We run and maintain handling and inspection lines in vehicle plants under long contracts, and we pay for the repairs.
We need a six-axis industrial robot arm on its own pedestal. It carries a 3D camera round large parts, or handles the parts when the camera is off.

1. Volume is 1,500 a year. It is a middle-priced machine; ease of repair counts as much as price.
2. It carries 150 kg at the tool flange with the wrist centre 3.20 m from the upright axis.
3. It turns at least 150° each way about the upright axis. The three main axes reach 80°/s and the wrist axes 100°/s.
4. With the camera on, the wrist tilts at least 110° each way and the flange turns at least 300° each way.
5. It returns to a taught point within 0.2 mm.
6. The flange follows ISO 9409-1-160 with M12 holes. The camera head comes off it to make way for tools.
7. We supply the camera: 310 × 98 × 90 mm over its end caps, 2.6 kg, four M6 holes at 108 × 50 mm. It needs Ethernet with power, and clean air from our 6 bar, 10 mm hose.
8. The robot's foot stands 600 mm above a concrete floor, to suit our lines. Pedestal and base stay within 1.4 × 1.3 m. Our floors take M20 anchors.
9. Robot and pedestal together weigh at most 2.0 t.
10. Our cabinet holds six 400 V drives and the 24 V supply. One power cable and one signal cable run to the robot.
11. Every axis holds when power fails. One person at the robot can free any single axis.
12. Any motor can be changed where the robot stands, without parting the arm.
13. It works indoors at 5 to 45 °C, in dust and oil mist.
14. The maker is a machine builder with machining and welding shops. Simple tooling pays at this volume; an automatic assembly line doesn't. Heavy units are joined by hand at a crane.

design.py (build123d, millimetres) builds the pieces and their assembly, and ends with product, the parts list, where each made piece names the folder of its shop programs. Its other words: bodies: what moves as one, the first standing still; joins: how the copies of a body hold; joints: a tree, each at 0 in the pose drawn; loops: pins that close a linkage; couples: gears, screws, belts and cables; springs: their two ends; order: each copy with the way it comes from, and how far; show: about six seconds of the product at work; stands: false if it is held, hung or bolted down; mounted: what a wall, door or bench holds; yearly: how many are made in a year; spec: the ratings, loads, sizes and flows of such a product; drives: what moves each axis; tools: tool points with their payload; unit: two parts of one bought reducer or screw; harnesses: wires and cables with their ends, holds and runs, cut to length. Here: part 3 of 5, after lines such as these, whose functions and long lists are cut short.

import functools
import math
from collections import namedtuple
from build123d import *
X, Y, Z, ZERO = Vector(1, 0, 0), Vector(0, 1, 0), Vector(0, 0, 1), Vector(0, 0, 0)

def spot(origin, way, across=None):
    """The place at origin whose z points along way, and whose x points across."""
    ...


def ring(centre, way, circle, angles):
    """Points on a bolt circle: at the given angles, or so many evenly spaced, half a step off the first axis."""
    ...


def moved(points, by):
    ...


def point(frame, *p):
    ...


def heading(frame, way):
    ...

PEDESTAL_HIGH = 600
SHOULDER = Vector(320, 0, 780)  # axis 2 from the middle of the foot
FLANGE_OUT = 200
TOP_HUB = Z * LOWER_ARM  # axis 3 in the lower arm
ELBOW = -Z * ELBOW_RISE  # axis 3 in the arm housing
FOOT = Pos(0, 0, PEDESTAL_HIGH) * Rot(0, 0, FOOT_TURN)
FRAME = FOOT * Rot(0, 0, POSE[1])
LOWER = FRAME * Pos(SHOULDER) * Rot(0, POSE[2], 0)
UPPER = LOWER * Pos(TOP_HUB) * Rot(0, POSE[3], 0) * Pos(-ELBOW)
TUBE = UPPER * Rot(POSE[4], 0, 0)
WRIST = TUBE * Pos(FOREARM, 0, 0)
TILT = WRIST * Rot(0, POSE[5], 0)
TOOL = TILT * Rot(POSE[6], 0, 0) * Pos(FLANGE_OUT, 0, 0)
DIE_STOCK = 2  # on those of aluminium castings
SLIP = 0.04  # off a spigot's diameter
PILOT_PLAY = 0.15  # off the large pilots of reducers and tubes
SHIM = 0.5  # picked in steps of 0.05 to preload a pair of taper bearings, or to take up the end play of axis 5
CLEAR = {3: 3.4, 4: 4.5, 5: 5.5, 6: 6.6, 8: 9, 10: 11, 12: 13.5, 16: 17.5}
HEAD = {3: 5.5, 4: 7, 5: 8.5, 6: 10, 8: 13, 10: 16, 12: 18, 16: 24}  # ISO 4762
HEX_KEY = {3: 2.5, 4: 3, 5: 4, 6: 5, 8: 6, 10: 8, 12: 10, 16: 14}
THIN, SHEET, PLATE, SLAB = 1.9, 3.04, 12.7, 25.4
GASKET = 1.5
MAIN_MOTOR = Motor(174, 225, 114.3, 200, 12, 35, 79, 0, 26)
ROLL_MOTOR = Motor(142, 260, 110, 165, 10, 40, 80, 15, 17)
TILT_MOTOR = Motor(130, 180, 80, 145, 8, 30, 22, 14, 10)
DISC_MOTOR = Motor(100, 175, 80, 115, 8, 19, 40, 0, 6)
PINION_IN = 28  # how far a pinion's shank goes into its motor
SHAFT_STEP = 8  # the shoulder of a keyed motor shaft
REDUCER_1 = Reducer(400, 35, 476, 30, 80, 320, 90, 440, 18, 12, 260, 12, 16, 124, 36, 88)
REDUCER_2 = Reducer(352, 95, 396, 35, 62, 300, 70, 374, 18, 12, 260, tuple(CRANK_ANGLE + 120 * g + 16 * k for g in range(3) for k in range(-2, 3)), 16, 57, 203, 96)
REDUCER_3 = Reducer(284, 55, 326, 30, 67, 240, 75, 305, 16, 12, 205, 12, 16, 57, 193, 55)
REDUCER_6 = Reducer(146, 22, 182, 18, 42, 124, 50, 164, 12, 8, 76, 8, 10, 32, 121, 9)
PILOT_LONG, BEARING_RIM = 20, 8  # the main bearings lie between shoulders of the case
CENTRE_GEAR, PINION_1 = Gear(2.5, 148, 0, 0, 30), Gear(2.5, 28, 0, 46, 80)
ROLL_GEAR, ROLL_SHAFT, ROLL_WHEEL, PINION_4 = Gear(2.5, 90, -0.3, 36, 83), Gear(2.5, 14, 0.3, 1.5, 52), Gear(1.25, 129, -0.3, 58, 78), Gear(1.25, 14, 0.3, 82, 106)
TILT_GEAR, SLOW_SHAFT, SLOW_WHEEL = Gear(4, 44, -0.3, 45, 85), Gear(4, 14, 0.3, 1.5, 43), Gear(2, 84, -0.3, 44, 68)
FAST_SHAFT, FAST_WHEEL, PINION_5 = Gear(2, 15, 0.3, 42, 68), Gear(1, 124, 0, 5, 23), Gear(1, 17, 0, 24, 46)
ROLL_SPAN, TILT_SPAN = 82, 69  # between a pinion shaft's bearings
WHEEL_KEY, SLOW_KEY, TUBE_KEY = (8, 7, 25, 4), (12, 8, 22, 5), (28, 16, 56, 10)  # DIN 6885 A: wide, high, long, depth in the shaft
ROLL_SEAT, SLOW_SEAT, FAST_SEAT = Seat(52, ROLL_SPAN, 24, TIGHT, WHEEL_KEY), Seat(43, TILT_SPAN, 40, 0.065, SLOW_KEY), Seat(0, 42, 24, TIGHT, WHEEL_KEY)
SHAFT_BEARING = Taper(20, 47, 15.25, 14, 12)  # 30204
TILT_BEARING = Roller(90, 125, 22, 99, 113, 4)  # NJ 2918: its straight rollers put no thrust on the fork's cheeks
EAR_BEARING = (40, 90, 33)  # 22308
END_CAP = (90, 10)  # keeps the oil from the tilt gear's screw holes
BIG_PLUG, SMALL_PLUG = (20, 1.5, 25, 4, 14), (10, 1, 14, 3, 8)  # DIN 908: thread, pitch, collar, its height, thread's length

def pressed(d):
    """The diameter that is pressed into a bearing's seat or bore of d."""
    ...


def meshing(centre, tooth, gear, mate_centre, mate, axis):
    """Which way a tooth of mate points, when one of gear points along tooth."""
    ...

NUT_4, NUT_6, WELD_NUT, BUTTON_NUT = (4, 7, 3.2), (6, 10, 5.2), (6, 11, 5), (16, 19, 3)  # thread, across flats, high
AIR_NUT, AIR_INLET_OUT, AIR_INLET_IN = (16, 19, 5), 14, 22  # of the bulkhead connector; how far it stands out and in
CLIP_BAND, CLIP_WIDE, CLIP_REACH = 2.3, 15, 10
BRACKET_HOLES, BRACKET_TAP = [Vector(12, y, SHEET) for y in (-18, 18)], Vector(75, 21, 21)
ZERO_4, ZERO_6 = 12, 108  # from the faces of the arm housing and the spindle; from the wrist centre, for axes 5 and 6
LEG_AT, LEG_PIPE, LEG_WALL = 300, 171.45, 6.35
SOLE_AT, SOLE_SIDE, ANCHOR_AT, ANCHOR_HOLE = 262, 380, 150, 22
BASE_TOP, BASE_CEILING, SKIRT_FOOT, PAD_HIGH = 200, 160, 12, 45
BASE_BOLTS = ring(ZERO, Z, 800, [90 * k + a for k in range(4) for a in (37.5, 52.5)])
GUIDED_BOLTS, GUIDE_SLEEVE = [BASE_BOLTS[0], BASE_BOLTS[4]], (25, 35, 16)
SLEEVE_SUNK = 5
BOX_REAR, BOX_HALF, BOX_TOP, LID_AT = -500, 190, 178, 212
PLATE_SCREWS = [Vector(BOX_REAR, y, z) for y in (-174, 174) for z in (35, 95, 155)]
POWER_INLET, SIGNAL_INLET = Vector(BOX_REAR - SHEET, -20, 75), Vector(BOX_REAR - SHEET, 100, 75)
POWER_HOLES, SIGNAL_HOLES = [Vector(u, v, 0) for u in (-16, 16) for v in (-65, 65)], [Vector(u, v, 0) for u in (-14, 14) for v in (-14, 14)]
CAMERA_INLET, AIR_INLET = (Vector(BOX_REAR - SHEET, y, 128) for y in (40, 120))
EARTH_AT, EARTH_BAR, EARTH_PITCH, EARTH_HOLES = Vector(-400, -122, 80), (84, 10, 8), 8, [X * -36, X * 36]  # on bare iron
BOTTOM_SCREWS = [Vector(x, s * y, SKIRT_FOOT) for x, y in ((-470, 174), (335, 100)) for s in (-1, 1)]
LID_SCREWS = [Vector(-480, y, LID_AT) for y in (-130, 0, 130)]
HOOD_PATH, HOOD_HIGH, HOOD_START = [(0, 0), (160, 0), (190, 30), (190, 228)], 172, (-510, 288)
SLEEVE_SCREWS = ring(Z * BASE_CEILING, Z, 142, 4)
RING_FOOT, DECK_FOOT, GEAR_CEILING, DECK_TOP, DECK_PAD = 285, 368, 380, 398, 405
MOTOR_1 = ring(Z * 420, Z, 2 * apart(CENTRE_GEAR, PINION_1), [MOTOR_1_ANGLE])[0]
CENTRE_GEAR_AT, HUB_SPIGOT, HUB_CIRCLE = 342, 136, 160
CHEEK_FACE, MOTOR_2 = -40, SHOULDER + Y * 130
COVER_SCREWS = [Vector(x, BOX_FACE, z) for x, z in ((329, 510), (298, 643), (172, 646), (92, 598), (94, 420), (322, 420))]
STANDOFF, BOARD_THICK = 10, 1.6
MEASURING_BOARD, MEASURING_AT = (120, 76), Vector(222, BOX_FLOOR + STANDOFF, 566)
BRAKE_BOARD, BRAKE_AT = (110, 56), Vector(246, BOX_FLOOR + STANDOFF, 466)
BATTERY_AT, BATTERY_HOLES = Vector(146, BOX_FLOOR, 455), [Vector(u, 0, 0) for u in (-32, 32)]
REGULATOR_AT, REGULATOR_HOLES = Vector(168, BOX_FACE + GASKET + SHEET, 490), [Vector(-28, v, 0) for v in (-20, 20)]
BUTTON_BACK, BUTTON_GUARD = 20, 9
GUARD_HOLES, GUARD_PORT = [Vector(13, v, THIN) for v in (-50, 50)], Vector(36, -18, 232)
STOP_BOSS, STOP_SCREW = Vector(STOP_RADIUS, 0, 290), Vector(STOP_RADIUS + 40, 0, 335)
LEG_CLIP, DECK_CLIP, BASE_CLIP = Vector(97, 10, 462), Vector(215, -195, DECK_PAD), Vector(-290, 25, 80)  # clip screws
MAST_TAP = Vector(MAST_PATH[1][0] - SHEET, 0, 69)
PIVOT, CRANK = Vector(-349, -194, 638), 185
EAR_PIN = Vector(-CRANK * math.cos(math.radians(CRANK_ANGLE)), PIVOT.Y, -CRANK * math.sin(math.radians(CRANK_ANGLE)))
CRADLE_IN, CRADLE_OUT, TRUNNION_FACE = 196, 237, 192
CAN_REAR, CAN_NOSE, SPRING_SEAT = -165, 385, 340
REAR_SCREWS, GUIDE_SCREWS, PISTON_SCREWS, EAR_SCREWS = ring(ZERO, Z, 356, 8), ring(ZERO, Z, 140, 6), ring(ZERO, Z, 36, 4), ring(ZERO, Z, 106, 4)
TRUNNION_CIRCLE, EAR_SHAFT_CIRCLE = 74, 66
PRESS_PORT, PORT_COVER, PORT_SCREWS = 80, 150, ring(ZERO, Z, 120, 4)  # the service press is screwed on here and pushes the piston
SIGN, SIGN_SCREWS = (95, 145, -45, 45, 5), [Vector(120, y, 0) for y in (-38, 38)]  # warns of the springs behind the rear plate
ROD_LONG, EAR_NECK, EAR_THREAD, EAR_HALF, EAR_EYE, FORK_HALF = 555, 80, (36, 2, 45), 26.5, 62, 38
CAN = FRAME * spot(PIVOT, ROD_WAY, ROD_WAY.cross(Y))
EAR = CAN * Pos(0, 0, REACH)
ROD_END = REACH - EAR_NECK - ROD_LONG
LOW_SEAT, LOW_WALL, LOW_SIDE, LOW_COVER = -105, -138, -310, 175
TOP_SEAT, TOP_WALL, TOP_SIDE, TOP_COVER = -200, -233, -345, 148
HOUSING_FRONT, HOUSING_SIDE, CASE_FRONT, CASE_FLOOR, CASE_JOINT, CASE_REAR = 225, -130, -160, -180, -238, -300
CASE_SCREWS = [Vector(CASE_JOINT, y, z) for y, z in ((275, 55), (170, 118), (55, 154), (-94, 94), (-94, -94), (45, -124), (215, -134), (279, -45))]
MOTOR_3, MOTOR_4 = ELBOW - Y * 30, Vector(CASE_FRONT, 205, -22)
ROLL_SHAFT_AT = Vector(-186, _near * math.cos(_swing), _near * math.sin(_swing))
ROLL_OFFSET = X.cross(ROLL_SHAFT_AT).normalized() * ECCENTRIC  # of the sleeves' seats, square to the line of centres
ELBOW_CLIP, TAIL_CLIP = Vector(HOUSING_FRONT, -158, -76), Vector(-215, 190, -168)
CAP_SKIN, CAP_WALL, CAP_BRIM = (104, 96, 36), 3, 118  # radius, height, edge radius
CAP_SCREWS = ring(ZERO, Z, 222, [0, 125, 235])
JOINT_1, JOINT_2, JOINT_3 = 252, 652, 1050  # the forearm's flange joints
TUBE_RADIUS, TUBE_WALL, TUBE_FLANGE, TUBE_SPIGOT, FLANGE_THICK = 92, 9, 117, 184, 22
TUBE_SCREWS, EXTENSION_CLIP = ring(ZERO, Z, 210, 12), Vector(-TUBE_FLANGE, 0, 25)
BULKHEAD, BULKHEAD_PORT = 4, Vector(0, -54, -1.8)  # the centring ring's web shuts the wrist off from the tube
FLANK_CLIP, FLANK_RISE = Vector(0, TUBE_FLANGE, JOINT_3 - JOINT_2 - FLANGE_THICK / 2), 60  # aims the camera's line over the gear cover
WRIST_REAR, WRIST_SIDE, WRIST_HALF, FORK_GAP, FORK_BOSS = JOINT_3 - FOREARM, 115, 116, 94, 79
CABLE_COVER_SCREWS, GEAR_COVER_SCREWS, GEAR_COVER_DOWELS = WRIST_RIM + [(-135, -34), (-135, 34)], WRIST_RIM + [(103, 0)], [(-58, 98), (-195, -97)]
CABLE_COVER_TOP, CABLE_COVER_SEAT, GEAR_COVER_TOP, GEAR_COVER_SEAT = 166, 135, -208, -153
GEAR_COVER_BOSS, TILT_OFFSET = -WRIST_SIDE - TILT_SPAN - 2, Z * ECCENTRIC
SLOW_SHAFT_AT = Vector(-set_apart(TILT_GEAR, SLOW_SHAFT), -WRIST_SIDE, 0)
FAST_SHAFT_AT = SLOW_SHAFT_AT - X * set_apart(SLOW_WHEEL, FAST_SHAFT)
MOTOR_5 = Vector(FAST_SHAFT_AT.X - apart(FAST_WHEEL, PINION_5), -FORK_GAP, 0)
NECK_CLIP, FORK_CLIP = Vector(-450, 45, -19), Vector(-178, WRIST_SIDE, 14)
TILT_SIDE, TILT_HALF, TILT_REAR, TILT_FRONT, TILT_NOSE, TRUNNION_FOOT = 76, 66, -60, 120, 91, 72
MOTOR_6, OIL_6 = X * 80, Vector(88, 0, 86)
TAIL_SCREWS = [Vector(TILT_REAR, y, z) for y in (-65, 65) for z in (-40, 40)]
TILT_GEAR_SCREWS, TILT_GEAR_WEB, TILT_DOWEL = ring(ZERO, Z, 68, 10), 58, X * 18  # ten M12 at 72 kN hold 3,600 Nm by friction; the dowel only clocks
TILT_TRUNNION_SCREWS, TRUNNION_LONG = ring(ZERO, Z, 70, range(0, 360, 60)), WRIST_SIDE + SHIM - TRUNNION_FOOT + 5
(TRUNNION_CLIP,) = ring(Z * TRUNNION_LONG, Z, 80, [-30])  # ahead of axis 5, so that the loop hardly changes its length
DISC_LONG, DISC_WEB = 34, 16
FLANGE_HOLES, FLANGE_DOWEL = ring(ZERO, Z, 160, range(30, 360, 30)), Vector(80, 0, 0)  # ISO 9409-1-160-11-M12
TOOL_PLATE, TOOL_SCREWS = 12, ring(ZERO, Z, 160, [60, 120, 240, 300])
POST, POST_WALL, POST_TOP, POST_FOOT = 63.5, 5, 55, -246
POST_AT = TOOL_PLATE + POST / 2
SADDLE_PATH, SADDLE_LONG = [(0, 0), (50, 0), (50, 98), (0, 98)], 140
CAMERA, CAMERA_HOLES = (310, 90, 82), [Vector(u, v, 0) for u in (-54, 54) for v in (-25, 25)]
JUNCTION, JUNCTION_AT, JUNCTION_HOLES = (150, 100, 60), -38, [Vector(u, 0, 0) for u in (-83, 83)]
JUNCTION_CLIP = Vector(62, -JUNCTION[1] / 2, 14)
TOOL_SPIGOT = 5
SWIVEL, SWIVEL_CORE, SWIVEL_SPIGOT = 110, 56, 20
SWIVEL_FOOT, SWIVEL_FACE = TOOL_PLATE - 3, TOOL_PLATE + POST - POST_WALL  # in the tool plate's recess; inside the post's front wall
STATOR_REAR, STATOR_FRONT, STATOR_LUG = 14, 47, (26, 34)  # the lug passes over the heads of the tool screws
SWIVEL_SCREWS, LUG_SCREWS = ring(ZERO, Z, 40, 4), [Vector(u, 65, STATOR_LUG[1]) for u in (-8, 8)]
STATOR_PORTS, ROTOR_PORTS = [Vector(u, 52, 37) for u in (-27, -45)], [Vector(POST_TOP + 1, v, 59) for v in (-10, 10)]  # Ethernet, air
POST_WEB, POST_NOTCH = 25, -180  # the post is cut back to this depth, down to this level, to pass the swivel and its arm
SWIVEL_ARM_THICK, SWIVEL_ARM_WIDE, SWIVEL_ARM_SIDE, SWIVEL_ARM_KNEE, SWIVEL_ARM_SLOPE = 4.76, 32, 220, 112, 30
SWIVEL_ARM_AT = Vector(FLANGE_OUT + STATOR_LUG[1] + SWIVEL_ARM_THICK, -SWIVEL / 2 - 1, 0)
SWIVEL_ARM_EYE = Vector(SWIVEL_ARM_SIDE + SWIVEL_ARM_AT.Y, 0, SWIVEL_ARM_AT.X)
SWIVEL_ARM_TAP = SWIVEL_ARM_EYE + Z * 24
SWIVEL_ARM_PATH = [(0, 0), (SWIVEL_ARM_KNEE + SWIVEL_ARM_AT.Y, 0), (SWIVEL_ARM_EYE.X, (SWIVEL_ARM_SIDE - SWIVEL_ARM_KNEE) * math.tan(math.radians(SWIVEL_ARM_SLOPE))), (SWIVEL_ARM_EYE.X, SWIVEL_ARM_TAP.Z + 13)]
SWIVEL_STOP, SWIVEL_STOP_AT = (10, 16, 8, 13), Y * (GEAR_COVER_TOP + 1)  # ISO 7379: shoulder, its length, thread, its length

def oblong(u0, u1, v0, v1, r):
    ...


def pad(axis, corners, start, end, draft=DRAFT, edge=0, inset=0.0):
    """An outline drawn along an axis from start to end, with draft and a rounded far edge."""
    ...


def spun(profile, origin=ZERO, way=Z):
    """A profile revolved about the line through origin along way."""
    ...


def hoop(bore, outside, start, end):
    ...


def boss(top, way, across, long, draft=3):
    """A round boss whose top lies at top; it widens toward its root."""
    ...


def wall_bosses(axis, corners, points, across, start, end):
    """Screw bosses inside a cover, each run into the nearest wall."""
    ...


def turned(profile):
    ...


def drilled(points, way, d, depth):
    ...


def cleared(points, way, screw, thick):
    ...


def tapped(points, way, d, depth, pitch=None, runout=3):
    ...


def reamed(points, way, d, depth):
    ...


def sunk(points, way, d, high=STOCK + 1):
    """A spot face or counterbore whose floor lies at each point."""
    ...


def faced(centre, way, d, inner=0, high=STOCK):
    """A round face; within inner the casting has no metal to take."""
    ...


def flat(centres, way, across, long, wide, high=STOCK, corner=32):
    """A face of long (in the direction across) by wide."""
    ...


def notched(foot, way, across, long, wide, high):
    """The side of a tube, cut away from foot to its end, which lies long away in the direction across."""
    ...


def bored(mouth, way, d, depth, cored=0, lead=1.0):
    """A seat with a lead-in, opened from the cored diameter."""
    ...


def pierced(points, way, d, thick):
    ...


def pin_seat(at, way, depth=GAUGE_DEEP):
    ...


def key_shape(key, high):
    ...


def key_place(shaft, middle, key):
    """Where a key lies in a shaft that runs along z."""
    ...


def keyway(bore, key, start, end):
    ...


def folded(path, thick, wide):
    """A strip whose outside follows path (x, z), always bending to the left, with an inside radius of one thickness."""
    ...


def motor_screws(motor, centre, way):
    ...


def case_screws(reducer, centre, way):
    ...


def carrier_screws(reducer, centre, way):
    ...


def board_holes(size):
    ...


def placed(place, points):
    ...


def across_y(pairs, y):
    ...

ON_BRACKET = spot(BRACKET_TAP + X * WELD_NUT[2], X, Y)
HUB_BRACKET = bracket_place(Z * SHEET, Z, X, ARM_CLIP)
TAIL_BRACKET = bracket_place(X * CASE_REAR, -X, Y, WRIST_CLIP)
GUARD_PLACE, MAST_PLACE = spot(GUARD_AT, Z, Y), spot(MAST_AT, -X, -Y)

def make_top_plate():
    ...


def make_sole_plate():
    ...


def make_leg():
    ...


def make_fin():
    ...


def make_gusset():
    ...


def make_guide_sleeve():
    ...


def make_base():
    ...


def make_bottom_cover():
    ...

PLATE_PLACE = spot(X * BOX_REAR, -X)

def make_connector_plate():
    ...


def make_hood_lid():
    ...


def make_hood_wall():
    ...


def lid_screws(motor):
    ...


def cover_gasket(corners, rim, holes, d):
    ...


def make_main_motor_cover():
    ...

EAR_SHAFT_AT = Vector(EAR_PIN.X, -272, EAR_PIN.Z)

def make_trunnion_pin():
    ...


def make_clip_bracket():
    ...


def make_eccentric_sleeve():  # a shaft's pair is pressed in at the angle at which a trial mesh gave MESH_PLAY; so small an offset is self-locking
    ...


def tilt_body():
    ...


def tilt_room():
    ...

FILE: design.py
def make_tilt_housing():
    front = X * TILT_FRONT
    with BuildPart() as part:
        add(tilt_body())
        add(tilt_room(), mode=Mode.SUBTRACT)
        flat([X * TILT_REAR], -X, Y, 180, 156)
        flat([MOTOR_6], -X, Y, 108, 108, corner=26)
        tapped(TAIL_SCREWS, -X, 6, 14)
        faced(front, X, 190, 132)
        bored(front, X, REDUCER_6.pilot, REDUCER_6.back + 1, 72)
        bored(front - X * (REDUCER_6.back + 1), X, DISC_MOTOR.pilot, 18, 72, 0)
        tapped(case_screws(REDUCER_6, front, X), X, 8, 20)
        tapped(motor_screws(DISC_MOTOR, MOTOR_6, -X), -X, 8, 11, runout=1.6)
        for way in (Y, -Y):
            flat([way * TILT_SIDE - X * 4], way, X, 156, 190)
            bored(way * TILT_SIDE, way, TILT_BEARING.bore, TILT_SIDE - TRUNNION_FOOT, lead=0.5)
        bored(Y * TRUNNION_FOOT, Y, 48, 18)
        tapped(placed(spot(Y * TRUNNION_FOOT, Y), TILT_TRUNNION_SCREWS), Y, 8, 20)
        tapped(placed(spot(-Y * TRUNNION_FOOT, -Y), TILT_GEAR_SCREWS), -Y, 12, 21)
        pin_seat((ZERO_6, 0, TILT_NOSE), Z)
        reamed([TILT_DOWEL - Y * TRUNNION_FOOT], -Y, 8, 12)
        sunk([OIL_6], Z, 16, 7)
        tapped([OIL_6], Z, SMALL_PLUG[0], 10, SMALL_PLUG[1])
        drilled([OIL_6], Z, 7, 48)
    return part.part


TAIL_OUTLINE = oblong(-TILT_SIDE, TILT_SIDE, -TILT_HALF, TILT_HALF, 22)


def tail_body():
    return pad("x", TAIL_OUTLINE, TILT_REAR + DIE_STOCK, -106, 2, 12)


def tail_room():
    with BuildPart() as room:
        add(pad("x", TAIL_OUTLINE, TILT_REAR + DIE_STOCK + 1, -101, 2, 7, 5))
        add(wall_bosses("x", TAIL_OUTLINE, TAIL_SCREWS, 17, TILT_REAR + 4, -106), mode=Mode.SUBTRACT)
    return room.part


def make_tilt_cover():
    with BuildPart() as part:
        add(tail_body())
        add(tail_room(), mode=Mode.SUBTRACT)
        flat([X * TILT_REAR], X, Y, 170, 150, DIE_STOCK)
        cleared(TAIL_SCREWS, X, 6, 18)
        sunk(moved(TAIL_SCREWS, -X * 18), -X, 12, 29)
    return part.part


def make_tilt_gasket():
    return cover_gasket(TAIL_OUTLINE, 8, [(p.Y, p.Z, 0) for p in TAIL_SCREWS], 7)


def make_turning_disc():
    r, top = REDUCER_6.carrier / 2, DISC_LONG
    with BuildPart() as part:
        turned([(0, 4), (r, 4), (r, 0.5), (r + 0.5, 0), (68, 0), (70, top - 18), (99, top - 18), (100, top - 17), (100, top - 1), (99, top), (51, top), (50, top - 1), (50, DISC_WEB), (0, DISC_WEB)])
        cleared(carrier_screws(REDUCER_6, Z * DISC_WEB, Z), Z, 10, DISC_WEB - 4)
        tapped(moved(FLANGE_HOLES, Z * top), Z, 12, 22)
        reamed([FLANGE_DOWEL + Z * top], Z, 12, 19)
        pin_seat((100, 0, top - 9), X)
    return part.part


# ================================================================ camera head
def make_tool_plate():
    r, seat = 50 - SLIP / 2, SWIVEL_CORE / 2
    with BuildPart() as part:
        turned([(0, -TOOL_SPIGOT), (r - 1, -TOOL_SPIGOT), (r, 1 - TOOL_SPIGOT), (r, 0), (96, 0), (96, TOOL_PLATE - 1), (95, TOOL_PLATE),
                (seat + 0.5, TOOL_PLATE), (seat, TOOL_PLATE - 0.5), (seat, SWIVEL_FOOT), (0, SWIVEL_FOOT)])
        cleared(moved(TOOL_SCREWS, Z * TOOL_PLATE), Z, 12, TOOL_PLATE)
        cleared(moved(SWIVEL_SCREWS, Z * SWIVEL_FOOT), Z, 5, SWIVEL_FOOT + TOOL_SPIGOT)
        drilled([FLANGE_DOWEL + Z * TOOL_PLATE], Z, 12.2, TOOL_PLATE + 1)
    return part.part


def make_camera_post():
    front = spot(X * POST / 2, X)
    with BuildPart() as part:
        with BuildSketch(Plane.XY.offset(POST_FOOT)):
            RectangleRounded(POST, POST, 2 * POST_WALL)
            RectangleRounded(POST - 2 * POST_WALL, POST - 2 * POST_WALL, POST_WALL, mode=Mode.SUBTRACT)
        extrude(amount=POST_TOP - POST_FOOT)
        notched((POST / 2 - POST_WEB, 0, POST_NOTCH), -X, Z, POST_TOP - POST_NOTCH, POST, POST - POST_WEB)
        drilled([front.position], X, SWIVEL_SPIGOT, POST_WALL + 1)
        tapped(placed(front, moved(JUNCTION_HOLES, X * JUNCTION_AT) + SWIVEL_SCREWS), X, 5, POST_WALL + 3)
    return part.part


SWIVEL_ARM_PLACE = spot(SWIVEL_ARM_AT, -X, -Y)


def make_swivel_arm():
    with BuildPart() as part:
        folded(SWIVEL_ARM_PATH, SWIVEL_ARM_THICK, SWIVEL_ARM_WIDE)
        pierced(placed(SWIVEL_ARM_PLACE.inverse() * spot(X * FLANGE_OUT, X), LUG_SCREWS), Z, CLEAR[5], SWIVEL_ARM_THICK)
        pierced([SWIVEL_ARM_EYE], X, SWIVEL_STOP[0] + 2, SWIVEL_ARM_THICK)  # loose, so that the stator floats on its own bearings
        pierced([SWIVEL_ARM_TAP], X, 8, SWIVEL_ARM_THICK)
    return part.part


SADDLE_PLACE = spot((0, SADDLE_PATH[2][1] / 2, -SADDLE_PATH[1][0]), -Y, Z)  # from the middle of its top


def make_camera_saddle():
    with BuildPart() as part:
        folded(SADDLE_PATH, SHEET, SADDLE_LONG)
        pierced(placed(SADDLE_PLACE.inverse(), CAMERA_HOLES), X, 7, SHEET)
    return part.part


# ================================================================ bought parts
def revolved(profile):
    with BuildPart() as part:
        add(spun(profile))
    return part.part


def hexagon(flats, start, end):
    with BuildPart() as part:
        with BuildSketch(Plane.XY.offset(start)):
            RegularPolygon(flats / 2, 6, major_radius=False)
        extrude(amount=end - start)
    return part.part


@functools.cache
def make_screw(d, long):
    r, head = d / 2, HEAD[d] / 2
    with BuildPart() as part:
        add(spun([(0, -long), (r - 0.6, -long), (r, 0.6 - long), (r, 0), (head, 0), (head, 0.9 * d), (head - 0.09 * d, d), (0, d)]))
        add(hexagon(HEX_KEY[d], 0.45 * d, d), mode=Mode.SUBTRACT)
    return part.part


def make_pin_screw(d, long):
    """A socket screw with a pin in its socket, which keeps out a common key."""
    with BuildPart() as part:
        add(make_screw(d, long))
        add(spun(hoop(0, 0.3 * d, 0.4 * d, 0.9 * d)))
    return part.part


def make_base_bolt():
    with BuildPart() as part:
        add(spun([(0, -100), (11.4, -100), (12, -99.4), (12, 0), (0, 0)]))
        add(hexagon(36, 0, 15))
    return part.part


def make_nut(d, flats, high):
    r = flats / 2
    with BuildPart() as part:
        add(hexagon(flats, 0, high))
        add(spun([(d / 2, 0), (r - 0.1, 0), (r + 1.6, 1), (r + 1.6, high - 1), (r - 0.1, high), (d / 2, high)]), mode=Mode.INTERSECT)
    return part.part


def make_shim(bore, outside, thick=SHIM):
    return revolved(hoop(bore + 0.2, outside - 0.2, 0, thick))


def make_end_cap():
    r, high = END_CAP[0] / 2, END_CAP[1]
    return revolved([(r - 2, 0), (r, 0), (r + 0.5, 1), (r + 0.5, high), (0, high), (0, high - 2), (r - 2, high - 2)])


def make_sealing_washer():
    return revolved(hoop(4, 7, 0, 1))


def make_sleeve_washer():
    return revolved(hoop(6.4, 18, 0, 1.6))


def make_base_washer():
    return revolved(hoop(25, 44, 0, 4))


@functools.cache
def make_dowel(d, long):
    r = d / 2
    return revolved([(0, 0), (0.8 * r, 0), (r, 0.2 * r), (r, long - 0.2 * r), (0.8 * r, long), (0, long)])


def make_key(key):
    return key_shape(key, key[1])


@functools.cache
def make_oil_plug(plug):
    d, _, collar, high, long = plug
    with BuildPart() as part:
        add(spun([(0, -long), (d / 2, -long), (d / 2, 0), (collar / 2, 0), (collar / 2, high), (0, high)]))
        add(hexagon(d / 2, -2, high), mode=Mode.SUBTRACT)
    return part.part


def make_standoff():
    with BuildPart() as part:
        add(hexagon(5.5, 0, STANDOFF))
        add(spun(hoop(0, 3, -6, 0)))
        add(spun(hoop(0, 3, 3, STANDOFF)), mode=Mode.SUBTRACT)
    return part.part


@functools.cache
def make_seal(size):
    """A lip seal with its air side on z = 0."""
    r, rim, wide = size[0] / 2, size[1] / 2, size[2]
    return revolved([(r + 1, 0), (rim, 0), (rim, wide), (rim - 2, wide), (rim - 2, 2), (r + 3, 2), (r + 3, wide - 1), (r + 1, wide - 1), (r, wide - 2), (r, wide - 3), (r + 1, wide - 5)])


@functools.cache
def make_o_ring(bore):
    with BuildPart() as part:
        Torus(bore / 2 + 1.5, 1.5)
    return part.part


def o_ring_groove(bore, level):
    add(spun(hoop(bore - 1, bore + 7, level - 2.4, level)), mode=Mode.SUBTRACT)


def make_bush(size):
    return revolved(hoop(size[0], size[1], 0, size[2]))


def raceway(bearing, z):
    return bearing.outside / 2 - 0.16 * (bearing.outside - bearing.bore) / 2 - 0.2 * (bearing.cup - z)


@functools.cache
def make_bearing_cup(bearing):
    r = pressed(bearing.outside) / 2
    return revolved([(raceway(bearing, 0), 0), (r - 1, 0), (r, 1), (r, bearing.cup), (raceway(bearing, bearing.cup), bearing.cup)])


@functools.cache
def make_bearing_cone(bearing):
    """The inner ring with the envelope of its rollers"""
    r, front, rib = bearing.bore / 2, bearing.wide - bearing.cone + 0.5, (3 * bearing.bore + 2 * bearing.outside) / 10
    return revolved([(r, front), (rib - 2, front), (rib - 2, 2.5), (raceway(bearing, 2.5) - 0.04, 2.5), (raceway(bearing, bearing.cup) - 0.04, bearing.cup), (rib, bearing.cup + 1), (rib, bearing.wide), (r + 1, bearing.wide), (r, bearing.wide - 1)])


@functools.cache
def make_roller_cup(bearing):
    """The outer ring with the envelope of its rollers"""
    r, track, lip, rib, wide = pressed(bearing.outside) / 2, bearing.track / 2 + 0.01, bearing.lip / 2, bearing.rib, bearing.wide
    return revolved([(lip, 0), (r - 1, 0), (r, 1), (r, wide), (lip, wide), (lip, wide - rib), (track, wide - rib), (track, rib), (lip, rib)])


@functools.cache
def make_roller_cone(bearing):
    """The inner ring, which slides into the rollers until its one rib meets their ends."""
    r, track, wide, rib = bearing.bore / 2, bearing.track / 2, bearing.wide, bearing.wide - bearing.rib + 0.01
    return revolved([(r, 0), (track - 0.5, 0), (track, 2), (track, rib), (track + 2.5, rib), (track + 2.5, wide), (r + 1, wide), (r, wide - 1)])


def make_ear_bearing(outer):
    bore, outside, wide = EAR_BEARING
    with BuildPart() as part:
        add(spun(hoop(bore, pressed(outside), -wide / 2, wide / 2)))
        Sphere(36.04 if outer else 36, mode=Mode.SUBTRACT if outer else Mode.INTERSECT)
    return part.part


def make_lock_nut():
    with BuildPart() as part:
        add(spun([(45, 0), (54, 0), (60, 4), (60, 16), (45, 16)]))
        with PolarLocations(60, 4):
            Box(8, 10, 40, mode=Mode.SUBTRACT)
    return part.part


def make_buffer(damper):
    r = damper.across / 2
    return revolved([(0, -20), (4, -20), (4, 0), (r, 0), (r, damper.long, 4), (0, damper.long)])


def motor_key(motor):
    return (10, 8, 56, 5) if motor.shaft > 30 else (6, 6, 25, 3.5)


def motor_flange(motor):
    return {12: 18, 10: 15, 8: 11}[motor.screw]


def motor_journal(motor):
    return motor.shaft + (5 if motor.shaft > 20 else 6)


def motor_levels(motor):
    """Behind the flange: the rear end of the stator, the brake's two ends, and the resolver's seat."""
    return 86 - motor.long, 78 - motor.long, 42 - motor.long, 22 - motor.long


def motor_sockets(motor):
    """The power socket and the signal socket: the mouth of each, the way it faces, and its size."""
    if motor is TILT_MOTOR:
        return [(Vector(45, y, -motor.long - 2), -Z, 19) for y in (14, -14)]
    if motor is DISC_MOTOR:
        return [(Vector(motor.side / 2 + 2, y, -MOTOR_6.X), X, 19) for y in (10, -10)]
    return [(Vector(motor.side / 2 + 10, y, 24 - motor.long), X, across) for y, across in ((0, 28), (30, 16))]


@functools.cache
def make_motor_case(motor):
    side, flange, corner, seat = motor.side, motor_flange(motor), motor.circle / 8**0.5, motor_journal(motor) + 28
    _, _, wall, back = motor_levels(motor)
    with BuildPart() as part:
        with BuildSketch():
            RectangleRounded(side, side, 18)
        extrude(amount=-motor.long)
        with BuildSketch(Plane.XY.offset(-flange)):  # ways for the screws
            with GridLocations(2 * (corner - 1.2 * motor.screw + 30), 2 * (corner - 1.2 * motor.screw + 30), 2, 2):
                RectangleRounded(60, 60, 1.2 * motor.screw)
        extrude(amount=-motor.long, mode=Mode.SUBTRACT)
        with BuildSketch(Plane.XY.offset(-flange - 8)):  # cooling flutes
            with PolarLocations(side / 2, 4):
                with Locations((0, -side * 0.2), (0, side * 0.2)):
                    Circle(side * 0.03)
        extrude(amount=flange + 56 - motor.long, mode=Mode.SUBTRACT)
        add(spun([(0, 0), ((motor.pilot - SLIP) / 2, 0), ((motor.pilot - SLIP) / 2, 3), (motor.pilot / 2 - 1, 4), (0, 4)]))
        add([boss(*socket, 14, 0) for socket in motor_sockets(motor)])
        add(spun([(0, 5), (motor_journal(motor) / 2 + 0.5, 5), (motor_journal(motor) / 2 + 0.5, -6), (seat / 2, -6), (seat / 2, -22), (0.39 * side, -22), (0.39 * side, wall), (seat / 2, wall),
                  (seat / 2, wall - 15), (seat / 2 - 8, wall - 15), (seat / 2 - 8, back), (28, back), (28, -motor.long), (0, -motor.long)]), mode=Mode.SUBTRACT)
        o_ring_groove(motor_o_ring(motor), 0)
        add([spun(hoop(0, CLEAR[motor.screw], -flange, 0), p) for p in motor_screws(motor, ZERO, Z)], mode=Mode.SUBTRACT)
        if motor in (MAIN_MOTOR, ROLL_MOTOR):
            add([spun(hoop(0, 5, -motor.long, 14 - motor.long), p) for p in lid_screws(motor)], mode=Mode.SUBTRACT)
    return part.part


def motor_o_ring(motor):
    return round(motor.pilot) + 4


@functools.cache
def make_motor_stator(motor):
    end, bore, r = motor_levels(motor)[0], 0.24 * motor.side + 0.8, 0.39 * motor.side
    return revolved([(bore + 3, -26), (r - 4, -26), (r - 4, -38), (r, -38), (r, end + 12), (r - 4, end + 12), (r - 4, end), (bore + 3, end), (bore + 3, end + 12), (bore, end + 12), (bore, -38), (bore + 3, -38)])


@functools.cache
def make_motor_rotor(motor):
    end, brake, wall, back = motor_levels(motor)
    r, journal, magnets, disc = motor.shaft / 2, motor_journal(motor) / 2, 0.24 * motor.side, 0.3 * motor.side
    with BuildPart() as part:
        add(spun([(0, motor.out), (r - 1, motor.out), (r, motor.out - 1), (r, SHAFT_STEP), (journal, SHAFT_STEP), (journal, -21.1), (journal + 3, -21.1), (journal + 3, -38), (magnets, -38), (magnets, end + 12), (journal + 3, end + 12),
                  (journal + 3, brake - 6), (disc, brake - 6), (disc, brake - 11), (journal + 3, brake - 11), (journal + 3, wall + 0.1), (journal, wall + 0.1), (journal, back), (12, back), (12, 4 - motor.long), (0, 4 - motor.long)]))
        if motor.socket:
            add(spun(hoop(0, motor.socket, motor.out - PINION_IN, motor.out)), mode=Mode.SUBTRACT)
        else:
            add(key_place(motor.shaft, (motor.out + SHAFT_STEP) / 2, motor_key(motor)) * make_key(motor_key(motor)))
            add(spun(hoop(0, motor_key(motor)[0], motor.out - 24, motor.out)), mode=Mode.SUBTRACT)
    return part.part


@functools.cache
def make_motor_bearing(motor):
    return revolved(hoop(motor_journal(motor) + SLIP, motor_journal(motor) + 28, -15, 0))


def motor_bearings(motor):
    return [Pos(0, 0, z) for z in (-6, motor_levels(motor)[2])]

@functools.cache
def make_motor_brake(motor):
    _, front, back, _ = motor_levels(motor)
    bore, disc, r = motor_journal(motor) / 2 + 5, 0.3 * motor.side + 1, 0.36 * motor.side
    return revolved([(bore, front), (r, front), (r, back), (bore, back), (bore, front - 11.2), (disc, front - 11.2), (disc, front - 5.8), (bore, front - 5.8)])


@functools.cache
def make_motor_resolver(motor):
    return revolved(hoop(25, 56, 4 - motor.long, motor_levels(motor)[3]))


def main_bearing_size(reducer):
    return round(reducer.carrier / 14)


@functools.cache
def make_reducer_case(reducer):
    r, bore, rim = (reducer.pilot - PILOT_PLAY) / 2, reducer.carrier / 2 + 1, reducer.flange / 2
    with BuildPart() as part:
        add(spun([(bore, -reducer.back), (r - 6, -reducer.back), (r - 6, -PILOT_LONG), (r - 1, -PILOT_LONG), (r, 1 - PILOT_LONG), (r, 0), (rim, 0), (rim, reducer.thick - 1), (rim - 1, reducer.thick), (r, reducer.thick),
                  (r, reducer.nose - 2), (r - 2, reducer.nose), (bore, reducer.nose)]))
        add([spun(hoop(0, CLEAR[reducer.screw], 0, reducer.thick), p) for p in case_screws(reducer, ZERO, Z)], mode=Mode.SUBTRACT)
        add([place * spun(hoop(reducer.carrier, reducer.carrier + BEARING_RIM, 0, main_bearing_size(reducer))) for place in main_bearings(reducer)], mode=Mode.SUBTRACT)
    return part.part


def main_bearings(reducer):
    return [Pos(0, 0, z) for z in (4 - reducer.back, reducer.face - 2 * reducer.out_screw - 4 - main_bearing_size(reducer))]


def carrier_o_ring(reducer):
    """The hollow carrier is sealed inside its ring of screws."""
    return reducer.out_circle - 36 if reducer is REDUCER_1 else reducer.carrier - 15


@functools.cache
def make_reducer_carrier(reducer):
    """The output carrier as the envelope of its cranks, spur gears and lobed discs"""
    d, size = reducer.carrier - PILOT_PLAY, main_bearing_size(reducer)
    with BuildPart() as part:
        add(spun([(reducer.bore / 2, -reducer.back), (d / 2, -reducer.back), (d / 2, reducer.face - 1), (d / 2 - 1, reducer.face), (reducer.bore / 2, reducer.face)]))
        add([place * spun(hoop(reducer.carrier - 2 * size - SLIP, d + 2, -0.03, size + 0.03)) for place in main_bearings(reducer)], mode=Mode.SUBTRACT)
        add(spun(hoop(reducer.carrier - 10, d + 2, reducer.nose - 8.5, reducer.nose + 0.5)), mode=Mode.SUBTRACT)
        add([spun(hoop(0, reducer.out_screw, -2 * reducer.out_screw - 2, 0), p) for p in carrier_screws(reducer, Z * reducer.face, Z)], mode=Mode.SUBTRACT)
        o_ring_groove(carrier_o_ring(reducer), reducer.face)
        if reducer is not REDUCER_1:
            add(spun(hoop(0, reducer.bore + 1, reducer.face - 9, reducer.face - 3)))  # sealing cap
        else:
            add(spun([(0, -40), (85.03, -40), (85.03, -20.05), (90.05, -20.05), (90.05, -9.95), (0, -9.95)]), mode=Mode.SUBTRACT)
    return part.part


@functools.cache
def make_main_bearing(reducer):
    size = main_bearing_size(reducer)
    return revolved(hoop(reducer.carrier - 2 * size, reducer.carrier + BEARING_RIM, 0, size))


def make_reducer_seal(reducer):
    return revolved(hoop(reducer.carrier - 10, reducer.carrier + 3.8, reducer.nose - 8, reducer.nose - 0.5))


def make_input_hub():
    """The hollow input of reducer 1, which carries the centre gear on z = 0."""
    foot, r = RING_FOOT - CENTRE_GEAR_AT + 10, (HUB_SPIGOT - SLIP) / 2
    with BuildPart() as part:
        add(spun([(63, foot), (90, foot), (90, foot + 10), (85, foot + 10), (85, -20), (90, -20), (90, 0), (r, 0), (r, 7), (r - 1, 8), (63, 8)]))
        add([spun(hoop(0, 8, -17, 0), p) for p in ring(ZERO, Z, HUB_CIRCLE, 6)], mode=Mode.SUBTRACT)
    return part.part


def input_gear_end(motor):
    return 110 if motor is MAIN_MOTOR else 55


def make_input_gear(reducer, motor):
    r, screw, end = reducer.bore / 2 - 1, CLEAR[motor_key(motor)[0]] / 2, input_gear_end(motor)
    with BuildPart() as part:
        add(spun([(motor.shaft / 2, SHAFT_STEP), (r, SHAFT_STEP), (r, end - 1), (r - 1, end), (screw, end), (screw, motor.out), (motor.shaft / 2, motor.out)]))
        keyway(motor.shaft, motor_key(motor), SHAFT_STEP, motor.out)
    return part.part


def clip_centre(d):
    return Vector(-d / 2 - CLIP_REACH, 0, d / 2 + CLIP_BAND)


@functools.cache
def make_clip(d):
    """A rubber-lined P-clip; its screw stands at the origin and the cable runs along y."""
    centre = clip_centre(d)
    with BuildPart() as part:
        add(spun(hoop(d, d + 2 * CLIP_BAND - 0.2, -CLIP_WIDE / 2, CLIP_WIDE / 2), centre, Y))
        add(pad("z", oblong(centre.X, 7, -7, 7, 3), 0, 2, 0))
        Hole(3.2)
    return part.part


def make_power_inlet():
    with BuildPart() as part:
        add(pad("z", oblong(-22, 22, -71, 71, 4), 0, 4, 0))
        add(pad("z", oblong(-21, 21, -59, 59, 4), 4, 29, 0))
        add(pad("z", oblong(-17, 17, -55, 55, 3), -22, 0, 0))
        add(pad("z", oblong(-17, 17, -55, 55, 3), 14, 29, 0), mode=Mode.SUBTRACT)
        with Locations(*POWER_HOLES):
            Hole(CLEAR[4] / 2)
    return part.part


def make_signal_inlet():
    with BuildPart() as part:
        add(pad("z", oblong(-19, 19, -19, 19, 4), 0, 4, 0))
        add(spun([(0, -18), (11.5, -18), (11.5, 24), (9.5, 24), (9.5, 10), (0, 10)]))
        with Locations(*SIGNAL_HOLES):
            Hole(CLEAR[4] / 2)
    return part.part


def make_camera_inlet():
    with BuildPart() as part:
        add(spun([(0, -10), (8, -10), (8, 0), (7.5, 0), (7.5, 14), (6, 14), (6, 6), (0, 6)]))
        add(hexagon(19, 0, 4))
    return part.part


def make_air_inlet():
    r = AIR_NUT[0] / 2
    with BuildPart() as part:
        add(hexagon(AIR_NUT[1], 0, AIR_INLET_OUT))
        add(spun([(0, -AIR_INLET_IN), (r - 1, -AIR_INLET_IN), (r - 1, -16), (r, -16), (r, 0), (0, 0)]))
        add(spun([(0, -AIR_INLET_IN), (3, -AIR_INLET_IN), (3, -6), (2, -6), (2, 0), (5, 0), (5, AIR_INLET_OUT), (0, AIR_INLET_OUT)]), mode=Mode.SUBTRACT)  # for 6 mm tube inside and 10 mm outside
    return part.part


def make_earth_bar():
    long, wide, high = EARTH_BAR
    with BuildPart() as part:
        add(pad("z", oblong(-long / 2, long / 2, -wide / 2, wide / 2, 1), 0, high, 0))
        with Locations(Z * high), GridLocations(EARTH_PITCH, 0, 7, 1):  # clamping screws
            Cylinder(3, 6)
        with Locations(*EARTH_HOLES):
            Hole(CLEAR[5] / 2)
    return part.part


def make_brake_button():
    r = BUTTON_NUT[0] / 2
    return revolved([(0, -BUTTON_BACK), (r, -BUTTON_BACK), (r, 0.8), (r + 2, 0.8), (r + 2, 0), (r + 3, 0), (r + 3, BUTTON_GUARD, 1), (r + 0.5, BUTTON_GUARD), (r + 0.5, 1.6), (3, 1.6), (3, -8), (0, -8)])


def make_button_seal():
    return revolved(hoop(BUTTON_NUT[0], BUTTON_NUT[0] + 3.5, -0.15, 0.8))


def make_button_cap():
    return revolved([(0, -6), (3, -6), (3, 3), (7.5, 3), (7.5, 5.5, 1), (0, 5.5)])


def make_battery():
    with BuildPart() as part:
        add(pad("z", oblong(-38, 38, -8, 8, 4), 0, 3, 0))
        add(pad("z", oblong(-26, 26, -18, 18, 4), 0, 20, 0, 3))
        with Locations(*BATTERY_HOLES):
            Hole(CLEAR[4] / 2)
    return part.part


def make_air_regulator():
    with BuildPart() as part:
        add(pad("z", oblong(-36, 56, -28, 28, 4), 0, 4, 0))
        add(pad("z", oblong(-20, 20, -22, 58, 4), 4, 44, 0, 3))
        add(pad("z", oblong(24, 54, -22, 50, 4), 4, 34, 0, 3))  # shut-off valve
        add(spun([(0, 20), (16, 20), (16, 40), (13, 42), (13, 60, 3), (0, 60)], Z * 24, -Y))  # setting knob
        add(spun([(0, 56), (16, 56), (16, 80, 4), (0, 80)], Z * 24, Y))  # filter bowl
        with Locations(*REGULATOR_HOLES):
            Hole(CLEAR[4] / 2)
    return part.part


def make_grommet(bore, hole, thick):
    r, lip = hole / 2, hole / 2 + 3
    return revolved([(bore / 2, 2.5), (lip, 2.5), (lip, 0), (r, 0), (r, -thick), (lip - 1.5, -thick), (lip - 1.5, -thick - 2.5), (bore / 2, -thick - 2.5)])


def make_camera():
    long, wide, high = CAMERA
    with BuildPart() as part:
        add(pad("x", oblong(-wide / 2, wide / 2, -high, 0, 8), -long / 2 + 18, long / 2 - 18, 0))
        add([pad("x", oblong(-wide / 2 - 4, wide / 2 + 4, -high - 4, 4, 10), s * (long / 2 - 18), s * long / 2, 0, 4) for s in (-1, 1)])
        add([spun(hoop(0, 50, -high, 6 - high), X * x) for x in (-100, 0, 100)], mode=Mode.SUBTRACT)  # two lenses and the projector
        add([spun(hoop(0, 6, -12, 0), p) for p in CAMERA_HOLES], mode=Mode.SUBTRACT)
    return part.part


def make_junction_box():
    long, wide, high = JUNCTION
    with BuildPart() as part:
        add(pad("z", oblong(-long / 2, long / 2, -wide / 2, wide / 2, 8), 0, high, 0, 4))
        add(pad("z", oblong(-long / 2 - 15, long / 2 + 15, -12, 12, 5), 0, 4, 0))
        with Locations(*JUNCTION_HOLES):
            Hole(CLEAR[5] / 2)
        add(spun(hoop(0, 6, 0, 12), JUNCTION_CLIP, Y), mode=Mode.SUBTRACT)
    return part.part


def swivel_sockets(ports, way):
    """An M12 socket and a push-in port for 6 mm tube."""
    return [spun(hoop(*sizes, -9, 0), port, way) for port, sizes in zip(ports, ((8, 12), (0, 6)))]


def make_swivel_stator():
    with BuildPart() as part:
        add(spun([(0, STATOR_REAR), (SWIVEL / 2, STATOR_REAR, 2), (SWIVEL / 2, STATOR_FRONT, 2), (0, STATOR_FRONT)]))
        add(pad("z", oblong(-16, 16, 45, 74, 4), *STATOR_LUG, 0))
        add(pad("z", oblong(-54, -17, 10, STATOR_PORTS[0].Y, 3), STATOR_LUG[0], STATOR_FRONT, 0))
        add([spun(hoop(0, SWIVEL_CORE, STATOR_REAR, STATOR_FRONT)), *swivel_sockets(STATOR_PORTS, Y)], mode=Mode.SUBTRACT)
        add([spun(hoop(0, 5, STATOR_LUG[0] - STATOR_LUG[1], 0), p) for p in LUG_SCREWS], mode=Mode.SUBTRACT)
    return part.part


def make_swivel_rotor():
    r, spigot, neck = SWIVEL_CORE / 2 - 0.05, SWIVEL_SPIGOT / 2 - 0.1, STATOR_FRONT + 1
    with BuildPart() as part:
        add(spun([(0, SWIVEL_FOOT), (r - 0.5, SWIVEL_FOOT), (r, SWIVEL_FOOT + 0.5), (r, neck + 1), (spigot, neck + 1), (spigot, SWIVEL_FACE + 3), (spigot - 1, SWIVEL_FACE + 4), (0, SWIVEL_FACE + 4)]))
        add(pad("z", oblong(-30, 30, -21, 21, 4), neck, SWIVEL_FACE, 0))
        add(pad("z", oblong(20, ROTOR_PORTS[0].X, -21, 21, 3), neck, SWIVEL_FACE - 3, 0))
        add([spun(hoop(0, CLEAR[5], SWIVEL_FOOT, SWIVEL_FACE), p) for p in SWIVEL_SCREWS] + swivel_sockets(ROTOR_PORTS, X), mode=Mode.SUBTRACT)
    return part.part


def make_swivel_stop():
    shoulder, long, d, deep = SWIVEL_STOP
    r, head = shoulder / 2, 0.8 * shoulder
    with BuildPart() as part:
        add(spun([(0, -deep), (d / 2 - 0.6, -deep), (d / 2, 0.6 - deep), (d / 2, 0), (r, 0), (r, long), (head, long), (head, long + 6.4), (head - 0.6, long + 7), (0, long + 7)]))
        add(hexagon(r, long + 3, long + 7), mode=Mode.SUBTRACT)
    return part.part


# ================================================================ where the units and fasteners sit
def chain(frame, axis, tooth, stages):
    """The places of the shafts of a gear train, from the output on, each turned so that its teeth mesh."""
    places = []
    for centre, gear, mate_centre, mate in stages:
        tooth = meshing(centre, tooth, gear, mate_centre, mate, axis)
        places.append(frame * spot(mate_centre, axis, tooth))
    return places


def seats(frame, points, way, lift=0.0):
    return [frame * spot(Vector(p) + Vector(way) * lift, way) for p in points]


M1, M2, M3 = FRAME * spot(MOTOR_1, -Z, X), FRAME * spot(MOTOR_2, -Y, -X), UPPER * spot(MOTOR_3, -Y, X)
M4, M5, M6 = UPPER * spot(MOTOR_4, -X, Z), WRIST * spot(MOTOR_5, -Y, Z), TILT * spot(MOTOR_6, X, Y)
(ROTOR_1,) = chain(FRAME, -Z, X, [(ZERO, CENTRE_GEAR, MOTOR_1, PINION_1)])
ROLL_LAY, ROTOR_4 = chain(UPPER, -X, Z, [(ZERO, ROLL_GEAR, ROLL_SHAFT_AT, ROLL_SHAFT), (ROLL_SHAFT_AT, ROLL_WHEEL, MOTOR_4, PINION_4)])
SLOW_LAY, FAST_LAY, ROTOR_5 = chain(WRIST, -Y, X, [(ZERO, TILT_GEAR, SLOW_SHAFT_AT, SLOW_SHAFT), (SLOW_SHAFT_AT, SLOW_WHEEL, FAST_SHAFT_AT, FAST_SHAFT), (FAST_SHAFT_AT, FAST_WHEEL, MOTOR_5, PINION_5)])
CASE_1, CARRIER_1 = (frame * spot(Z * RING_FOOT, -Z) for frame in (FRAME, FOOT))
CASE_2, CARRIER_2 = FRAME * spot(SHOULDER + Y * CHEEK_FACE, -Y), LOWER * spot(Y * CHEEK_FACE, -Y)
CASE_3, CARRIER_3 = UPPER * spot(ELBOW + Y * HOUSING_SIDE, -Y), LOWER * spot(TOP_HUB + Y * HOUSING_SIDE, -Y)
CASE_6 = CARRIER_6 = TILT * spot(X * TILT_FRONT, X)
HUB_1 = FRAME * Pos(0, 0, CENTRE_GEAR_AT)
SPINDLE, DISC, TOOL_FACE = TUBE * spot(ZERO, X), TOOL * spot(-X * DISC_LONG, X), TOOL * spot(ZERO, X)
CORNERS = [FOOT * Pos(0, 0, -PEDESTAL_HIGH) * Rot(0, 0, 90 * k) for k in range(4)]
LEGS = [corner * Pos(LEG_AT, LEG_AT, PLATE) for corner in CORNERS]
ON_LEG = spot((LEG_PIPE / 2, PLATE / 2, 0), -Y)
HUB_COVERS = [LOWER * spot(Y * LOW_SIDE, -Y, -X), LOWER * spot(TOP_HUB + Y * TOP_SIDE, -Y, X)]
BRACKETS = [cover * HUB_BRACKET for cover in HUB_COVERS] + [UPPER * TAIL_BRACKET, FRAME * MAST_PLACE]
STATOR, SWIVEL_ARM = TILT * spot(X * FLANGE_OUT, X), TILT * SWIVEL_ARM_PLACE
WELD_NUTS = [bracket * spot(BRACKET_TAP, X, Y) for bracket in BRACKETS[:3]] + [BRACKETS[3] * spot(MAST_TAP + X * SHEET, X), SWIVEL_ARM * spot(SWIVEL_ARM_TAP, X, Y)]
TRUNK_CLIPS = [FOOT * spot(BASE_CLIP, -Z, Y), BRACKETS[3] * spot(MAST_TAP, -X, -Z)]
ARM_CLIPS = [FRAME * spot(DECK_CLIP, Z, -X), BRACKETS[0] * ON_BRACKET, BRACKETS[1] * ON_BRACKET, UPPER * spot(ELBOW_CLIP, X, Z), FRAME * spot(LEG_CLIP, -X, Z)]
WRIST_CLIPS = [UPPER * spot(TAIL_CLIP, Y, Z), BRACKETS[2] * ON_BRACKET, WRIST * spot(NECK_CLIP, Y, -Z)]
EARTH, BULKHEAD_SEAL = FOOT * spot(EARTH_AT, -Z, X), SPINDLE * Pos(BULKHEAD_PORT + Z * JOINT_3)
MEASURING, BRAKES, BATTERY, REGULATOR = (FRAME * spot(p, Y) for p in (MEASURING_AT, BRAKE_AT, BATTERY_AT + Y * 2, REGULATOR_AT))
BOARD_FEET = seats(MEASURING, board_holes(MEASURING_BOARD), Z) + seats(BRAKES, board_holes(BRAKE_BOARD), Z)
POWER, SIGNAL, ETHERNET, AIR = (FOOT * spot(p, -X) for p in (POWER_INLET, SIGNAL_INLET, CAMERA_INLET, AIR_INLET))
TRUNNIONS = [FRAME * spot(PIVOT + way * CRADLE_OUT, way) for way in (Y, -Y)]
EAR_FACE, EAR_SHAFT, EAR_MIDDLE = EAR * spot(Y * EAR_HALF, Y), LOWER * spot(EAR_SHAFT_AT, -Y), LOWER * Pos(EAR_PIN)
CAP, JUNCTION_BOX, SADDLE = UPPER * spot(X * CASE_REAR, -X), TOOL * spot((POST_AT + POST / 2, 0, JUNCTION_AT), X), TOOL * Pos(POST_AT, 0, POST_FOOT)
HOSE_CLIPS = [SPINDLE * spot(EXTENSION_CLIP + Z * JOINT_2, -X, -Y), SPINDLE * spot(FLANK_CLIP + Z * JOINT_2, Y, -X) * Rot(0, 0, FLANK_RISE), JUNCTION_BOX * spot(JUNCTION_CLIP, -Y, -Z),
              WELD_NUTS[4] * Pos(0, 0, WELD_NUT[2])]
TILT_HUBS = [TILT * spot(way * TRUNNION_FOOT, way) for way in (-Y, Y)]
LAY_BEARINGS = [lay * place for lay, span in ((ROLL_LAY, ROLL_SPAN), (SLOW_LAY, TILT_SPAN), (FAST_LAY, TILT_SPAN)) for place in (Pos(0, 0, -SHAFT_BEARING.wide), spot(Z * (span + SHAFT_BEARING.wide), -Z))]
LAY_OFFSETS = [heading(UPPER, ROLL_OFFSET)] * 2 + [heading(WRIST, TILT_OFFSET)] * 4
ECCENTRICS = [spot(point(cup, -Z * SHIM * (k % 2)) + offset, heading(cup, Z), -offset) for k, (cup, offset) in enumerate(zip(LAY_BEARINGS, LAY_OFFSETS))]
ROLL_KEY_AT, SLOW_KEY_AT, FAST_KEY_AT = (lay * key_place(s.bore, (s.start + s.end) / 2, s.key) for lay, s in ((ROLL_LAY, ROLL_SEAT), (SLOW_LAY, SLOW_SEAT), (FAST_LAY, FAST_SEAT)))
LOOP_CLIPS = [WRIST * spot(FORK_CLIP, Y, Z), TILT_HUBS[1] * spot(TRUNNION_CLIP, Z, -Y)]
TILT_BEARINGS = [WRIST * spot(way * (WRIST_SIDE - TILT_BEARING.wide), way) for way in (-Y, Y)]


def on_motors(motor, *places):
    return [s for place in places for s in seats(place, motor_screws(motor, ZERO, Z), -Z, motor_flange(motor))]


def on_case(reducer, place):
    return seats(place, case_screws(reducer, ZERO, Z), Z, reducer.thick)


def lid_place(motor, place):
    return place * spot(-Z * (motor.long + GASKET), -Z)


SCREWS = {  # ISO 4762, grade 12.9, set with thread locker, as are the nuts and the link ear: thread, length, places
    "Gearbox 1 case screw": (12, 50, on_case(REDUCER_1, CASE_1)),
    "Gearbox 1 carrier screw": (16, 60, seats(FOOT, carrier_screws(REDUCER_1, Z * BASE_CEILING, -Z), -Z)),
    "Centre gear screw": (8, 25, seats(HUB_1, ring(Z * 12, Z, HUB_CIRCLE, 6), Z)),
    "Sleeve screw": (6, 16, seats(FOOT, SLEEVE_SCREWS, -Z, 7.6)),
    "Bottom cover screw": (6, 12, seats(FOOT, BOTTOM_SCREWS, -Z, THIN)),
    "Connector plate screw": (6, 16, seats(FOOT, PLATE_SCREWS, -X, SHEET)),
    "Inlet screw": (4, 12, seats(POWER, POWER_HOLES, Z, 4) + seats(SIGNAL, SIGNAL_HOLES, Z, 4)),
    "Earth screw": (5, 16, seats(EARTH, EARTH_HOLES, Z, EARTH_BAR[2])),
    "Hood screw": (8, 16, seats(FOOT, LID_SCREWS, Z, SHEET)),
    "Stop pin screw": (8, 35, seats(FRAME, [STOP_SCREW], X)),
    "Main motor screw": (12, 40, on_motors(MAIN_MOTOR, M1, M2, M3)),
    "Motor cover screw": (5, 45, [s for motor, m in ((MAIN_MOTOR, M1), (MAIN_MOTOR, M2), (MAIN_MOTOR, M3), (ROLL_MOTOR, M4)) for s in seats(lid_place(motor, m), lid_screws(motor), Z, 35)]),
    "Pinion screw": (10, 25, [ROTOR_1 * Pos(0, 0, PINION_1.end + 5)]),
    "Input gear screw": (10, 50, [m * Pos(0, 0, input_gear_end(MAIN_MOTOR)) for m in (M2, M3)]),
    "Gearbox 2 case screw": (12, 55, on_case(REDUCER_2, CASE_2)),
    "Gearbox 2 carrier screw": (16, 55, seats(LOWER, carrier_screws(REDUCER_2, Y * LOW_WALL, -Y), -Y)),
    "Board screw": (3, 6, [foot * Pos(0, 0, BOARD_THICK) for foot in BOARD_FEET]),
    "Battery screw": (4, 10, seats(BATTERY, BATTERY_HOLES, Z, 3)),
    "Board cover screw": (6, 16, seats(FRAME, COVER_SCREWS, Y, GASKET + SHEET)),
    "Regulator screw": (4, 12, seats(REGULATOR, REGULATOR_HOLES, Z, 4)),
    "Guard screw": (6, 12, seats(FRAME * GUARD_PLACE, GUARD_HOLES, Z)),
    "Trunnion screw": (6, 16, [s for t in TRUNNIONS for s in seats(t, ring(Z * 6, Z, TRUNNION_CIRCLE, 4), Z)]),
    "Rear plate screw": (10, 30, seats(CAN, REAR_SCREWS, -Z, PLATE - CAN_REAR)),  # grade 10.9, with a pin in the socket
    "Port cover screw": (10, 16, seats(CAN, PORT_SCREWS, -Z, SHEET + PLATE - CAN_REAR)),
    "Sign screw": (4, 10, seats(CAN, SIGN_SCREWS, -Z, THIN + PLATE - CAN_REAR)),
    "Guide screw": (10, 35, seats(CAN, GUIDE_SCREWS, Z, CAN_NOSE + 18)),
    "Piston screw": (12, 45, seats(CAN, PISTON_SCREWS, -Z, 25 - ROD_END)),
    "Ear cover screw": (5, 12, seats(EAR_FACE, EAR_SCREWS, Z, 4)),
    "Ear shaft screw": (6, 16, seats(EAR_SHAFT, ring(Z * 6, Z, EAR_SHAFT_CIRCLE, 3), Z)),
    "Hub cover screw": (6, 16, [s for cover, r in zip(HUB_COVERS, (LOW_COVER, TOP_COVER)) for s in seats(cover, ring(Z * SHEET, Z, 2 * r - 22, 4), Z)]),
    "Bracket screw": (6, 12, [s for bracket in BRACKETS for s in seats(bracket, BRACKET_HOLES, Z)]),
    "Clip screw": (6, 12, [clip * Pos(0, 0, 2) for clip in TRUNK_CLIPS + ARM_CLIPS + WRIST_CLIPS + LOOP_CLIPS + HOSE_CLIPS]),
    "Gearbox 3 case screw": (12, 50, on_case(REDUCER_3, CASE_3)),
    "Gearbox 3 carrier screw": (16, 55, seats(LOWER, carrier_screws(REDUCER_3, TOP_HUB + Y * TOP_WALL, -Y), -Y)),
    "Motor 4 screw": (10, 35, on_motors(ROLL_MOTOR, M4)),
    "Gear case screw": (8, 30, seats(UPPER, CASE_SCREWS, -X, 15)),
    "Cap screw": (5, 10, seats(CAP, CAP_SCREWS, Z, CAP_WALL)),
    "Tube screw": (12, 45, seats(SPINDLE, TUBE_SCREWS, Z, JOINT_1 + FLANGE_THICK)),
    "Extension screw": (12, 45, seats(SPINDLE, TUBE_SCREWS, -Z, FLANGE_THICK - JOINT_2)),
    "Wrist screw": (12, 40, seats(SPINDLE, TUBE_SCREWS, -Z, FLANGE_THICK - JOINT_3)),
    "Motor 5 screw": (8, 20, on_motors(TILT_MOTOR, M5)),
    "Cable cover screw": (6, 30, seats(WRIST, across_y(CABLE_COVER_SCREWS, CABLE_COVER_SEAT), Y)),
    "Gear cover screw": (6, 50, seats(WRIST, across_y(GEAR_COVER_SCREWS, GEAR_COVER_SEAT), -Y)),
    "Tilt gear screw": (12, 75, seats(TILT_HUBS[0], TILT_GEAR_SCREWS, Z, TILT_GEAR_WEB)),
    "Cable trunnion screw": (8, 50, seats(TILT_HUBS[1], TILT_TRUNNION_SCREWS, Z, 36)),
    "Motor 6 screw": (8, 20, on_motors(DISC_MOTOR, M6)),
    "Gearbox 6 input screw": (6, 30, [M6 * Pos(0, 0, input_gear_end(DISC_MOTOR))]),
    "Gearbox 6 case screw": (8, 35, on_case(REDUCER_6, CASE_6)),
    "Tilt cover screw": (6, 30, seats(TILT, TAIL_SCREWS, -X, 18 + GASKET)),
    "Disc screw": (10, 30, seats(DISC, carrier_screws(REDUCER_6, Z * DISC_WEB, Z), Z)),
    "Tool screw": (12, 30, seats(TOOL_FACE, TOOL_SCREWS, Z, TOOL_PLATE)),
    "Swivel screw": (5, 80, seats(TOOL_FACE, SWIVEL_SCREWS, -Z, TOOL_SPIGOT)),
    "Swivel arm screw": (5, 12, seats(STATOR, LUG_SCREWS, Z, SWIVEL_ARM_THICK)),
    "Camera screw": (6, 12, seats(SADDLE, CAMERA_HOLES, Z)),

    "Junction box screw": (5, 10, seats(JUNCTION_BOX, JUNCTION_HOLES, Z, 4)),
}


def behind(name, grip):
    return [place * spot(-Z * grip, -Z) for place in SCREWS[name][2]]


def screws(name):
    d, long, places = SCREWS[name]
    return [place * make_screw(d, long) for place in places]


if __name__ == "__main__":
    sole, leg, fin, gusset, sleeve, bolt, washer = make_sole_plate(), make_leg(), make_fin(), make_gusset(), make_guide_sleeve(), make_base_bolt(), make_base_washer()
    lid, standoff, trunnion, eccentric, bracket, key = make_main_motor_cover(), make_standoff(), make_trunnion_pin(), make_eccentric_sleeve(), make_clip_bracket(), make_key(WHEEL_KEY)
    assembly = Compound(children=[
        *[corner * Pos(SOLE_AT, SOLE_AT, 0) * sole for corner in CORNERS],  # Sole plate
        *[place * leg for place in LEGS],  # Leg
        *[place * Rot(0, 0, a) * ON_LEG * fin for place in LEGS for a in (180, 270)],  # Fin
        *[place * Rot(0, 0, a) * ON_LEG * gusset for place in LEGS for a in (0, 90)],  # Gusset
        FOOT * Pos(0, 0, -SLAB) * make_top_plate(),  # Top plate-1
        *[FOOT * Pos(p - Z * SLEEVE_SUNK) * sleeve for p in GUIDED_BOLTS],  # Guide sleeve
        *[place * bolt for place in seats(FOOT, BASE_BOLTS, Z, PAD_HIGH + 4)],  # Base bolt
        *[place * washer for place in seats(FOOT, BASE_BOLTS, Z, PAD_HIGH)],  # Base washer
        *[place * make_sleeve_washer() for place in seats(FOOT, SLEEVE_SCREWS, -Z, 6)],  # Sleeve washer
        FOOT * make_base(),  # Base-1
        FOOT * Pos(0, 0, SKIRT_FOOT - THIN) * make_bottom_cover(),  # Bottom cover-1
        FOOT * PLATE_PLACE * make_connector_plate(),  # Connector plate-1
        POWER * make_power_inlet(),  # Power inlet-1
        SIGNAL * make_signal_inlet(),  # Signal inlet-1
        ETHERNET * make_camera_inlet(),  # Camera inlet-1
        AIR * make_air_inlet(),  # Air inlet-1
        AIR * spot(-Z * SHEET, -Z) * make_nut(*AIR_NUT),  # Air inlet nut-1
        FOOT * Pos(0, 0, LID_AT) * make_hood_lid(),  # Hood lid-1
        FOOT * spot((*HOOD_START, LID_AT - HOOD_HIGH / 2), -Y, -X) * make_hood_wall(),  # Hood wall-1
